Our customers grow cells in very small samples and read their fluorescence. They need a single-use 384-well black cell culture plate with a lid, handled by people and by robots.

1. 500,000 sets a year.
2. Fit existing nests, readers and grippers (ANSI/SLAS 1 to 4): base 127.76 × 85.48 mm ±0.25, corners R1.6 to 4.8; height without lid 14.35 mm ±0.25; gripper flange 2.41 ±0.38 mm high and at least 1.27 mm wide, interruptions allowed; wells in 24 × 16 at 4.5 mm pitch, A1 at 12.13 and 8.99 mm from the edges; at least 1 mm clear under the wells.
3. Samples are 25 to 50 µL. Each well holds at least 120 µL to the brim and gives cells at least 9 mm² of flat floor to attach to. No leaks between wells.
4. Readers work from above. Light from one well must not disturb the next.
5. With the lid on, users can see in, dust stays out and gas passes. To slow drying, at most 1 mm of air over the wells. A 5 N press on the middle of the lid must not bring it onto them.
6. The lid seats one way round only. It lifts off with at most 0.3 N and is free within 10 mm. Set down up to 4 mm aside, it goes home at a light sideways push without moving the plate.
7. Robots squeeze plate or lid across the long sides with up to 26 N, anywhere on the lid's side.
8. Filled, lidded sets stack ten high. Open plates stack too.
9. Spin-down at 1,000 g, lidded, with 50 µL in each well.
10. Incubation at 37 °C; shipping from −20 to 60 °C; wiping with 70% ethanol; delivered sterile.
11. At most 100 g a set, empty.

The maker is a laboratory plastics firm with a toolroom, thermoforming, welding, film cutting, moulding and printing, and the usual outside suppliers of films, seals, treatments and sterilising.

## Design

**Fitting 384 wells into 14.35 mm**

The standards fix the outside and the grid, so I start with one well. At 4.5 mm pitch, a 3.7 mm mouth leaves a shared wall of 0.8 mm. I want 1° of taper a side, so that the moulding comes off its 384 pins. Over a depth of 11.5 mm that brings the floor to 3.3 mm and thickens the wall to 1.2 mm at the bottom.

Round wells would be easier to make pins for. With the same mouth and taper, though, a round floor gives π/4 × 3.3² = 8.6 mm² and the brim volume is about 111 µL. Both miss the brief. Square wells with 0.5 mm corner radii give 10.7 mm² and about 138 µL. The radii also make the liquid less inclined to creep up the corners. The floor stays flat right up to the walls.

A 0.9 mm floor puts the underside 1.95 mm above the base. I consider a clear film welded under a black frame, but a reader that works from above gains nothing from it, and the weld would have to hold tight round 384 wells. I mould floors and walls as one piece. Carbon black in the polystyrene absorbs stray light.

Sheet forming is out for the plate. One well has about 168 mm² of surface for every 20 mm² of pitch area, so the sheet would thin more than eight times.

**Carrying the well block**

The block is 109.4 × 73.4 mm and the body round it is 124.4 × 82.1 mm. Filled solid, the frame would be over 8 mm thick at the ends. It would cool slowly, sink, and add about 18 g, which takes the set almost to the 100 g limit. So I leave a channel open downward, with a 1.2 mm outer wall and deck. It is about 3 mm wide along the sides and 6 mm at the ends.

Forty ribs bridge it, at 9 mm pitch: 12 on each long side and 8 on each end. They are 0.8 mm thick at the top and 0.6 mm at the bottom, with 0.5° of draft a side.

The spin sets their duty. The block weighs (109 × 73 × 12.4 mm less 384 × 138 µL) × 1.05 g/cm³ = 48 g, and the samples add 19 g. The lid's ceiling also sags onto the rims at 1,000 g, which adds up to 15 g. That makes 82 g × 1,000 × 9.81 m/s² = 800 N, or 20 N a rib on average. Bending concentrates it; I estimate 21 MPa at the rib roots, against roughly 42 MPa at break. That needs a test.

For robots, a pad 21.5 mm long and 6.7 mm high stands midway along each long side, in line with the flange. Two ribs back each pad. At 26 N each takes 13 N, and over the 4.2 × 0.6 mm behind the pad that is 5 MPa. The 25 grooves in each pad run vertically; horizontal ones would lock the plate in the tool. The flange is 2.6 mm high, with 1.3 mm of flat ledge left after draft and the root fillet.

**A lid that breathes and finds its seat**

A flat lid lying on the well rims would be simplest, but condensate could link the wells. I let the lid rest on the deck instead, which lies 0.4 mm below the rims. A ledge round the ceiling, 1.1 mm high, leaves 0.7 mm of air over the wells.

The top must be stiff enough to keep that gap. For 1.5 mm of polystyrene (3,200 MPa) on a 79 mm span, treated as simply supported, a 5 N press gives 0.0153 × 5 × 79² / 1,020 = 0.47 mm. At 1.2 mm thick it would be 0.91 mm and touch. Polypropylene, at half the stiffness, would touch too. Clear polystyrene does the job and lets users see in.

The ledge breaks midway along each side for a vent about 5.9 × 0.6 mm, some 14 mm² in all. Gas passes up between skirt and wall and over the deck. Dust would have to rise 3.5 mm inside the skirt.

A skirt that fits closely all round would locate the lid but narrow that path. I keep the skirt about 0.6 mm off the wall and centre the lid with eight small ribs, two inside each wall, which leave 0.3 mm of play a side. At entry the rim has 0.7 mm a side, because both wall and skirt are drafted. Plate and lid each have a cut corner at A1. Turned end for end, the lid's cut corner lands on a square corner of the deck and the lid rides visibly high.

Robots squeeze the skirt too, so it reaches only 3.5 mm below the deck. At 6.5 mm it would take 26 N spread over its full height, but I estimate only 17 N on the lower half before it used up its 0.47 mm of room and closed on the plate. A load right on the rim bends it about 1.6 times as much, and the give falls roughly with the square of the depth. At 3.5 mm the rim therefore takes 17 / 1.6 × (6.5 / 3.5)² = 37 N. At 26 N it gives 0.47 × 26 / 37 = 0.33 mm, against 0.57 mm of room. At the vents, midway along the gripped sides, it hangs 4.1 mm and the same sums give 27 N and about 0.45 mm. Off centre, the rim has under 0.3 mm on one side and would touch, until lid or plate slides over. The centring ribs sit near the skirt's root, where I expect under 0.2 mm against their 0.3 mm.

A lid set down 4 mm aside has one skirt on the deck, while the opposite edge of the deck sits under the ceiling, inboard of the ledge. A square ledge would be a 1.1 mm step that catches there. I slope its inner side at 25°. With friction of 0.3, half the lid's weight and about 3° of tilt, the push is 0.10 × tan 45° + 0.03 = 0.13 N. Friction under the plate holds 0.79 N × 0.3 = 0.24 N, so the lid should move first.

**Stacking on the border**

The flange has a recess 1.3 mm deep underneath. It drops over a raised border on the lid below, with 0.3 mm of play a side. The border stands 1.5 mm above the lid's shoulder, so its crest carries the load, nearly in line with the ledge and the plate's outer wall. The window is left unloaded.

The same recess drops over an open deck, with about 0.55 mm of play. Pushed fully aside, the recess's shoulder would slip off the flat of the deck on one side, so the ribs have 1 mm legs beside the outer wall that still stand on it. The block above then clears the open rims by 0.25 mm.

**Two tools and two outside treatments**

At 500,000 a year both pieces are injection moulded in steel tools. The plate's tool parts at the base of the flange. The well pins stand in the moving half, because the moulding grips them, and a stripper plate pushes on the whole top. The other half forms the underside and feeds it at the centre, under a crossing of well walls. The gate's scar sits in a dimple 2 mm wide and 0.6 mm deep, since the underside has only 0.25 mm to spare in an open stack. The nozzle leaves a pip, which a drill point removes in a jig.

The lid's tool is polished and has two cavities. Each is gated on the skirt's rim at a short side, away from the window and the gripped sides.

There are no bought parts. The order is: mould, trim the gates, cool flat, blow off dust, send the plate out for plasma treatment so that cells attach, lower the lid with the cut corners matched, seal the pack, and send it for electron-beam sterilising.

**Where each need ends up**

1. Volume: not shown yet. Round the clock, one plate cavity leaves 63 s a plate and two lid cavities 126 s a shot, stops included; cycle times to be tested.
2. Interfaces: met. Base, height and grid are nominal; flange 2.6 mm high with 1.3 mm flat, which is so close to the minimum that the first mouldings must be measured there; 1.95 mm under the wells.
3. Wells: met, 138 µL and 10.7 mm², with no joints. Cell attachment to be tested after plasma.
4. Stray light: to be tested in a reader.
5. Lid: clear to see through, met; 0.7 mm of air, met; 5 N press, met by calculation at 0.47 mm. Gas exchange, dust and drying to be tested.
6. Seating: one way round, met. Lift 0.20 N and free after 3.9 mm, met when dry; condensate may add to the force, which must be measured after incubation. Sliding home to be tested.
7. Squeeze: met on the plate's pads. On the lid, not shown: by estimate 26 N bends the skirt's rim 0.33 mm, and about 0.45 mm at the vents, against 0.57 mm of room when centred but under 0.3 mm on one side when not. That bending has to be worked out, and a gripper test has to confirm it with the lid off centre; failing that, the vents must leave the long sides and the skirt must be shorter.
8. Stacking: met with lids. Nine filled sets bear about 9 N on the lowest lid, under 0.1 MPa on its crest. Open plates clear by 0.25 mm as drawn; the first mouldings must be checked for warp.
9. Spin: to be tested. The ceiling touches the rims during the spin, where condensate could link wells; if the test finds carry-over, the lid needs supports that keep it off the mouths. And 2,000 g would leave no margin without support under the block.
10. Temperature and ethanol wipes: within what polystyrene bears, as it softens at about 90 °C and stands brief wipes; solvents and steam would ruin it. Sterility to be tested.
11. Mass: met, 81 g.

Two more points stay open. Pushed to the end of its play, the lid's rim stands about 0.13 mm outside the flange; it must be tried in the buyer's nests, and made smaller if it catches. And the lid is 3.3 mm thick from ledge to crest, against 1.5 mm in the window, so the border may show sink; if that leaves the crest uneven, the ledge must be cored.

design.py (build123d, millimetres) builds the pieces and their assembly, and ends with product, the parts list, where each made piece names the folder of its shop programs. Its other words: bodies: what moves as one, the first standing still; joins: how the copies of a body hold; joints: a tree, each at 0 in the pose drawn; after: joints that move first; holds_by: the pair that keeps a setting, or hand, or load; loose: taken away before the rest moves; stops: copies that meet at the end of a range; order: each copy with the way it comes from, and how far; show: about six seconds of the product at work; carries: the load of its use; yearly: how many are made in a year; spec: the ratings, loads, sizes and flows of such a product; turn: leaves its place by turning.

FILE: design.py
"""Black 384-well cell culture plate with a loose clear lid."""
from math import acos, asin, degrees, radians, sqrt, tan

from build123d import *


RESIN = "PS medical"  # with carbon black in the plate
# The moulded plate goes out for vacuum plasma treatment and the packed set for electron-beam sterilising; the shop has neither

# Plate: base to ANSI/SLAS 1, height to ANSI/SLAS 2, short flange with interruptions to ANSI/SLAS 3
BASE_L, BASE_W, BASE_R = 127.76, 85.48, 2.5  # the plate stands on the whole unbroken flange
HEIGHT = 14.35
FLANGE_Z = 2.6  # 2.41 +-0.38
BODY_L, BODY_W, BODY_R = 124.4, 82.1, 1.2  # SBS top, where it leaves the flange
KEY = 5.5  # the cut corner at A1
DECK_Z = 13.95
EDGE_R = 0.3
DRAFT, SIDE_DRAFT = 1, 2
PANEL_L, PANEL_W, PANEL_DEPTH = 23, 4.8, 0.15
GRIP_L, GRIP_Z = 21.5, 6.7
GROOVES, GROOVE_PITCH, GROOVE_W, GROOVE_DEPTH = 25, 0.85, 0.5, 0.15
WALL, HOLLOW_R = 1.2, 0.8
FLANGE_WALL, RECESS, LEAD_IN = 1.5, 1.3, 0.3  # the recess takes a lid's border or a deck, whose edge radius adds to the lead-in
RIB_T, RIB_PITCH, RIB_DRAFT = 0.8, 9, 0.5  # the ribs carry the well block in a centrifuge
SIDE_RIBS, END_RIBS = 12, 8  # the middle ones back the grip pads
RIB_LEG, LEG_R, LEG_RAMP = 1, 3, 20  # by the outer wall the ribs come down to stand on the deck of a plate below

# Wells to ANSI/SLAS 4: the grid is centred, so A1 lies 12.13 and 8.99 from the edges
COLUMNS, ROWS, PITCH = 24, 16, 4.5
WELL, WELL_R = 3.7, 0.5
GRID_WALL, GRID_R = 1.1, 0.5
WELL_DEPTH, FLOOR = 11.5, 0.9  # the floor is flat right up to the walls, for 0.11 cm2 of growth area
DIMPLE_D, DIMPLE_DEPTH = 2, 0.6  # keeps the gate's scar sunk, under the middle crossing of the well walls

# Lid: SBS lid, sizes at the rim of its skirt
LID_L, LID_W, LID_R, LID_H = 127.4, 85.1, 2, 5.3  # a short skirt, stiff enough at its rim for a robot's squeeze
LID_WALL, LID_TOP = 1.2, 1.5
BORDER_W, BORDER_H, STACK_PLAY = 0.9, 1.5, 0.3  # the border goes into the recess of the plate stacked on it, and carries it
GUIDE_X, GUIDE_Y, GUIDE_Z = 45, 25.5, 1.5  # two centring ribs inside each wall
GUIDE_R, GUIDE_NOSE, GUIDE_PROUD = 0.6, 0.5, 0.3
SEAT_Z, SEAT_H, SEAT_REACH = 3.5, 1.1, 1.9  # a ledge round the ceiling rests on the deck and keeps 0.7 of air over the wells
SEAT_RAMP, SEAT_R = 25, 3  # its inner side slopes, so that a lid set down askew slides home
VENT_W, VENT_H = 6, 0.6  # a gap for gas midway along each side of the ledge

LEAN_X, LEAN_Y = -9, -12
LEAN_RIM = 15

SLOPE = tan(radians(SIDE_DRAFT))
DECK_L, DECK_W = (size - 2 * SLOPE * (DECK_Z - FLANGE_Z) for size in (BODY_L, BODY_W))
GRID_L, GRID_W = ((count - 1) * PITCH + WELL + 2 * GRID_WALL for count in (COLUMNS, ROWS))
RECESS_L, RECESS_W = BASE_L - 2 * FLANGE_WALL, BASE_W - 2 * FLANGE_WALL
UNDER_Z = HEIGHT - WELL_DEPTH - FLOOR
LID_OVER = (LID_L - BODY_L) / 2
CEILING = SEAT_Z + SEAT_H


def keyed(out, radius):
    """The body's outline with its cut corner, moved outward by out."""
    with BuildSketch() as outline:
        Rectangle(BODY_L + 2 * out, BODY_W + 2 * out)
        chamfer(outline.vertices().sort_by(Axis((0, 0, 0), (1, -1, 0)))[-1], KEY + out * (2 - sqrt(2)))
        fillet(outline.vertices(), radius)
    return outline.sketch


def hanging(outline, z, depth, angle):
    """A drafted prism that narrows downward from height z."""
    with BuildPart() as prism:
        with BuildSketch(Plane.XY.offset(z)):
            add(outline)
        extrude(amount=-depth)
        draft(prism.faces().sort_by(Axis.Z)[1:-1], Plane.XY.offset(z), -angle)
    return prism.part


def level(builder, z):
    """The flat face at height z."""
    return min(builder.faces().filter_by(Plane.XY), key=lambda face: abs(face.center().Z - z))


def make_well():
    """The room of one well: square, tapered, with a flat floor and rounded corners."""
    taper = hanging(Rectangle(WELL, WELL), HEIGHT, WELL_DEPTH, DRAFT)
    with BuildPart() as well:
        add(taper)
        fillet(well.edges().group_by(SortBy.LENGTH)[-1], WELL_R)
    return well.part


def make_groove():
    """One groove of a grip pad, leaning with the front face of the flange."""
    with BuildPart() as groove:
        with BuildSketch(Plane.XY.rotated((-DRAFT, 0, 0))):
            Polygon((-GROOVE_W, -GROOVE_DEPTH), (GROOVE_W, -GROOVE_DEPTH), (0, GROOVE_DEPTH), align=None)
        extrude(amount=GRIP_Z, both=True)
    return Pos(0, -BASE_W / 2) * groove.part


def make_underside():
    """The room under the deck and the well block, between the ribs."""
    hollow, within_legs = keyed(-WALL, HOLLOW_R), keyed(-WALL - RIB_LEG, LEG_R)
    block = hanging(RectangleRounded(GRID_L, GRID_W, GRID_R), DECK_Z, DECK_Z - RECESS, DRAFT)
    side_rib, end_rib = (hanging(Rectangle(*size), DECK_Z - WALL, DECK_Z - WALL - RECESS, RIB_DRAFT)
                         for size in ((RIB_T, BASE_W), (BASE_L, RIB_T)))
    with BuildPart() as room:
        # Hollow frame and cored grip pads, bridged by ribs from the outer wall to the well block
        with BuildSketch(Plane.XY.offset(RECESS)):
            add(hollow)
        extrude(amount=DECK_Z - WALL - RECESS, taper=SIDE_DRAFT)
        with BuildSketch():
            Rectangle(GRIP_L - 2 * WALL, RECESS_W)
        extrude(amount=GRIP_Z - WALL, taper=DRAFT)
        split(bisect_by=Plane.XY.offset(RECESS))
        add(block, mode=Mode.SUBTRACT)
        with GridLocations(RIB_PITCH, 0, SIDE_RIBS, 1):
            add(side_rib, mode=Mode.SUBTRACT)
        with GridLocations(0, RIB_PITCH, 1, END_RIBS):
            add(end_rib, mode=Mode.SUBTRACT)
        fillet(room.edges().filter_by(lambda edge: edge.bounding_box().max.Z > GRIP_Z), EDGE_R)

        # Stacking recess; the lower edges of the ribs rise from it and run flush into the underside of the block
        with BuildSketch():
            RectangleRounded(RECESS_L, RECESS_W, BASE_R - FLANGE_WALL)
        extrude(amount=RECESS, taper=DRAFT)
        with BuildSketch(Plane.XY.offset(RECESS)):
            add(within_legs)
        extrude(amount=UNDER_Z - RECESS, taper=90 - LEG_RAMP)
        with Locations((0, 0, UNDER_Z)):
            Cone(DIMPLE_D / 2, 0, DIMPLE_DEPTH, align=(Align.CENTER, Align.CENTER, Align.MIN))
    return room.part


def make_plate():
    body, underside, well, groove = keyed(0, BODY_R), make_underside(), make_well(), make_groove()
    with BuildPart() as plate:
        # Flange and upper wall
        with BuildSketch():
            RectangleRounded(BASE_L, BASE_W, BASE_R)
        extrude(amount=FLANGE_Z, taper=DRAFT)
        with BuildSketch(Plane.XY.offset(FLANGE_Z)):
            add(body)
        extrude(amount=DECK_Z - FLANGE_Z, taper=SIDE_DRAFT)
        fillet(plate.edges().group_by(Axis.Z)[-1], EDGE_R)

        # Grip pads, blended into the upper wall along with the flange
        with BuildSketch():
            Rectangle(GRIP_L, BASE_W)
        extrude(amount=GRIP_Z, taper=DRAFT)
        fillet(plate.edges().filter_by(lambda edge: edge.is_interior), EDGE_R)
        with PolarLocations(0, 2):
            with GridLocations(GROOVE_PITCH, 0, GROOVES, 1):
                add(groove, mode=Mode.SUBTRACT)

        # Label panel at the far end from A1
        with BuildSketch(Plane.XY.offset(DECK_Z)):
            with Locations((-DECK_L / 2, 0)):
                Rectangle(2 * PANEL_W, PANEL_L)
        extrude(amount=-PANEL_DEPTH, mode=Mode.SUBTRACT)

        # Hollow underside with its lead-in, and the well block, which stands a little proud of the deck
        add(underside, mode=Mode.SUBTRACT)
        chamfer(level(plate, 0).inner_wires()[0].edges(), LEAD_IN)
        with BuildSketch(Plane.XY.offset(DECK_Z)):
            RectangleRounded(GRID_L, GRID_W, GRID_R)
        extrude(amount=HEIGHT - DECK_Z, taper=SIDE_DRAFT)

        with GridLocations(PITCH, PITCH, COLUMNS, ROWS):
            add(well, mode=Mode.SUBTRACT)
    return plate.part


def make_guide():
    """One centring rib, leaning with the inside of the skirt; y points outward."""
    with BuildPart() as guide:
        with BuildSketch(Plane.XY.rotated((DRAFT, 0, 0)).offset(GUIDE_Z)):
            with Locations((0, GUIDE_R - GUIDE_PROUD)):
                Circle(GUIDE_R)
        extrude(amount=CEILING - GUIDE_Z)
        fillet(guide.edges().sort_by(Axis.Z)[0], GUIDE_NOSE)
    return guide.part


def make_headroom():
    """The room under the lid: within the skirt, through the vents of the ledge, and up its ramp to the ceiling."""
    inside, within_ledge = keyed(LID_OVER - LID_WALL, LID_R - LID_WALL), keyed(LID_OVER - LID_WALL - SEAT_REACH, SEAT_R)
    vents = Rectangle(VENT_W, LID_W - 2 * LID_WALL), Rectangle(LID_L - 2 * LID_WALL, VENT_W)
    with BuildPart() as room:
        extrude(inside, SEAT_Z, taper=DRAFT)
        fillet(room.edges().group_by(Axis.Z)[-1], EDGE_R)
        for vent in vents:
            extrude(vent, SEAT_Z + VENT_H, taper=DRAFT)
        fillet(room.edges().group_by(Axis.Z)[-1], EDGE_R)
        with BuildSketch(Plane.XY.offset(SEAT_Z)):
            add(within_ledge)
        extrude(amount=SEAT_H, taper=90 - SEAT_RAMP)
    return room.part


def make_lid():
    border, crest = (RECESS_W - BODY_W) / 2 - STACK_PLAY, LID_H + BORDER_H
    outside, rim = keyed(LID_OVER, LID_R), keyed(border, BODY_R)
    window = hanging(keyed(border - BORDER_W, LID_R / 4), crest, crest - CEILING - LID_TOP, SIDE_DRAFT)
    headroom, guide = make_headroom(), make_guide()
    side, end = LID_W / 2 - LID_WALL, LID_L / 2 - LID_WALL
    walls = ((0, GUIDE_X, side), (90, GUIDE_Y, end), (180, GUIDE_X, side), (270, GUIDE_Y, end))
    guides = [Rot(Z=turn) * Pos(way * along, out) for turn, along, out in walls for way in (-1, 1)]
    with BuildPart() as lid:
        # Top, stacking border and skirt
        extrude(outside, LID_H, taper=DRAFT)
        fillet(lid.edges().group_by(Axis.Z)[-1], EDGE_R)
        with BuildSketch(Plane.XY.offset(LID_H)):
            add(rim)
        extrude(amount=BORDER_H, taper=SIDE_DRAFT)
        add(window, mode=Mode.SUBTRACT)
        fillet(lid.edges().group_by(Axis.Z)[-1], EDGE_R)
        fillet(lid.edges().filter_by(lambda edge: edge.is_interior), EDGE_R)
        add(headroom, mode=Mode.SUBTRACT)

        # Centring ribs
        with Locations(guides):
            add(guide)
    return lid.part


def leaning():
    front, end = Vector(LEAN_X, EDGE_R - DECK_W / 2, DECK_Z), Vector(DECK_L / 2 - EDGE_R, LEAN_Y, DECK_Z)
    across = LID_W / 2 - LID_WALL - LEAN_RIM
    along = sqrt((end - front).length ** 2 - across ** 2)
    on_plate = Plane(front, x_dir=end - front, z_dir=(0, 0, 1)).location
    on_lid = Plane((LID_WALL - LID_L / 2, LEAN_RIM, 0), x_dir=(along, across, 0), z_dir=(0, 0, 1)).location.inverse()
    reach = -(on_lid * keyed(LID_OVER, LID_R)).bounding_box().min.Y
    return on_plate * Rot(X=degrees(asin(DECK_Z / reach))) * on_lid


def levelling(place):
    x, y, z = (axis.direction for axis in (place.x_axis, place.y_axis, place.z_axis))
    axis = Vector(z.Y - y.Z, x.Z - z.X, y.X - x.Y).normalized()
    angle = acos((x.X + y.Y + z.Z - 1) / 2)
    start = place.position
    end = Vector(0, 0, start.dot(axis) / axis.Z)
    return axis, (start + end) / 2 + axis.cross(end - start) / (2 * tan(angle / 2)), degrees(angle), end.Z


LEANING = leaning()
SWING_AXIS, SWING_AT, SWING, SWING_Z = levelling(LEANING)
SHUT = DECK_Z - SEAT_Z - SWING_Z  # the lid's slide when its ledge rests on the deck
LIFT = 20  # how far a hand raises the lid
LID_GRIP = (LEANING * Pos(Z=LID_H / 2)).position  # midway between two fingers on the long sides
LID_JAW = (LEANING * Pos(0, -LID_W / 2, LID_H / 2)).position  # where the near one presses
PLATE_GRIP = (0, 0, GRIP_Z / 2)  # midway between the two grip pads
LID_N = 0.2  # the lid's weight, all that holds it on
JAW_N = 26  # a robot's firmest squeeze

if __name__ == "__main__":
    assembly = Compound(children=[
        Location() * make_plate(),  # Plate-1
        LEANING * make_lid(),  # Lid-1
    ])

product = {
    "name": "384-well black cell culture plate with lid",
    "yearly": 500000,
    "pieces": {
        "Plate": {"folder": "plate", "material": RESIN, "finish": "black plastic"},
        "Lid": {"folder": "lid", "material": RESIN, "finish": "clear"},
    },
    "bodies": {"plate": ["Plate-1"], "lid": ["Lid-1"]},
    "joins": [],
    "joints": [{"name": "lid", "type": "turn-slide", "on": "plate", "moves": "lid", "at": SWING_AT, "axis": [0, 0, 1], "about": SWING_AXIS,
                "range": {"slide": [SHUT, LIFT], "turn": [0, SWING]}, "after": {"lid.turn": SWING}, "loose": True, "holds_by": "hand"}],
    "stops": [{"joint": "lid.slide", "at": SHUT, "between": ["Lid-1", "Plate-1"]}],
    "order": [{"put": ["Plate-1"]}, {"put": ["Lid-1"], "from": [0, 0, 1], "travel": LIFT}],
    "show": [{"move": {"lid.slide": LIFT}, "seconds": 0.8},
             {"move": {"lid.slide": SHUT + LIFT, "lid.turn": SWING}, "seconds": 1.2},
             {"move": {"lid.slide": SHUT}, "seconds": 1.2},
             {"move": {"lid.slide": SHUT}, "seconds": 0.6},
             {"move": {"lid.slide": SHUT + LIFT}, "seconds": 0.8},
             {"move": {"lid.slide": LIFT, "lid.turn": 0}, "seconds": 1},
             {"move": {"lid.slide": 0}, "seconds": 0.6}],
    "carries": [{"on": ["Plate-1"], "newtons": 10}],  # a stack of ten, which bears straight down through the shut lid's border and ledge
    "spec": {
        "mates": [["Plate-1", "SBS plate"], ["Plate-1", "SBS top"], ["Plate-1", "wells 384"], ["Lid-1", "SBS lid"]],
        "wetted": ["Plate-1", "Lid-1"],  # the lid by condensate only
        "meets": ["water", "ethanol"],  # ethanol as a 70% wipe
        "range_c": [-20, 60],
        "rcf": 1000,  # a spin-down, lidded and filled, standing on its flange
        "grams": 81,
        "loads": [{"on": "Plate-1", "newtons": JAW_N, "way": [0, 1, 0], "at": [0, -BASE_W / 2, GRIP_Z / 2]},  # a robot's jaw on a grip pad
                  {"on": "Lid-1", "newtons": JAW_N, "way": LEANING.y_axis.direction, "at": LID_JAW}],  # and on the lid's skirt
        "acts": [
            {"act": "pipette into the wells", "mate": "tip 10", "hold": "Plate-1", "by": ["nothing until a tip meets the well's floor"],
             "curve": [[0, 0], [WELL_DEPTH - 0.1, 0], [WELL_DEPTH, 1]], "source": "estimated"},
            {"act": "plate lid on", "joint": "lid.slide", "from": SHUT + LIFT, "to": SHUT, "grip": "Lid-1", "at": LID_GRIP, "hold": "Plate-1",
             "by": [["Lid-1", "Plate-1"]], "curve": [[SHUT + LIFT, -LID_N], [SHUT + SEAT_Z, -LID_N], [SHUT, -LID_N]], "source": "worked"},
            {"act": "plate lid off", "joint": "lid.slide", "from": SHUT, "to": SHUT + LIFT, "grip": "Lid-1", "at": LID_GRIP, "hold": "Plate-1",
             "by": [["Lid-1", "Plate-1"]], "curve": [[SHUT, LID_N], [SHUT + SEAT_Z, LID_N], [SHUT + LIFT, LID_N]], "source": "worked"},
            {"act": "plate grip", "mate": "plate gripper", "grip": "Plate-1", "at": PLATE_GRIP,
             "by": ["jaws on the two ribbed pads"], "curve": [[0, 0], [0.1, 10]], "source": "estimated, within the usual 5 to 26 N"},
            {"act": "plate in nest", "mate": "SBS nest", "grip": "Plate-1", "at": PLATE_GRIP,
             "by": ["the nest's spring on the flange"], "curve": [[0, 0], [1, 4], [FLANGE_Z, 2]], "source": "estimated, within the usual 1 to 25 N"},
        ],
    },
}
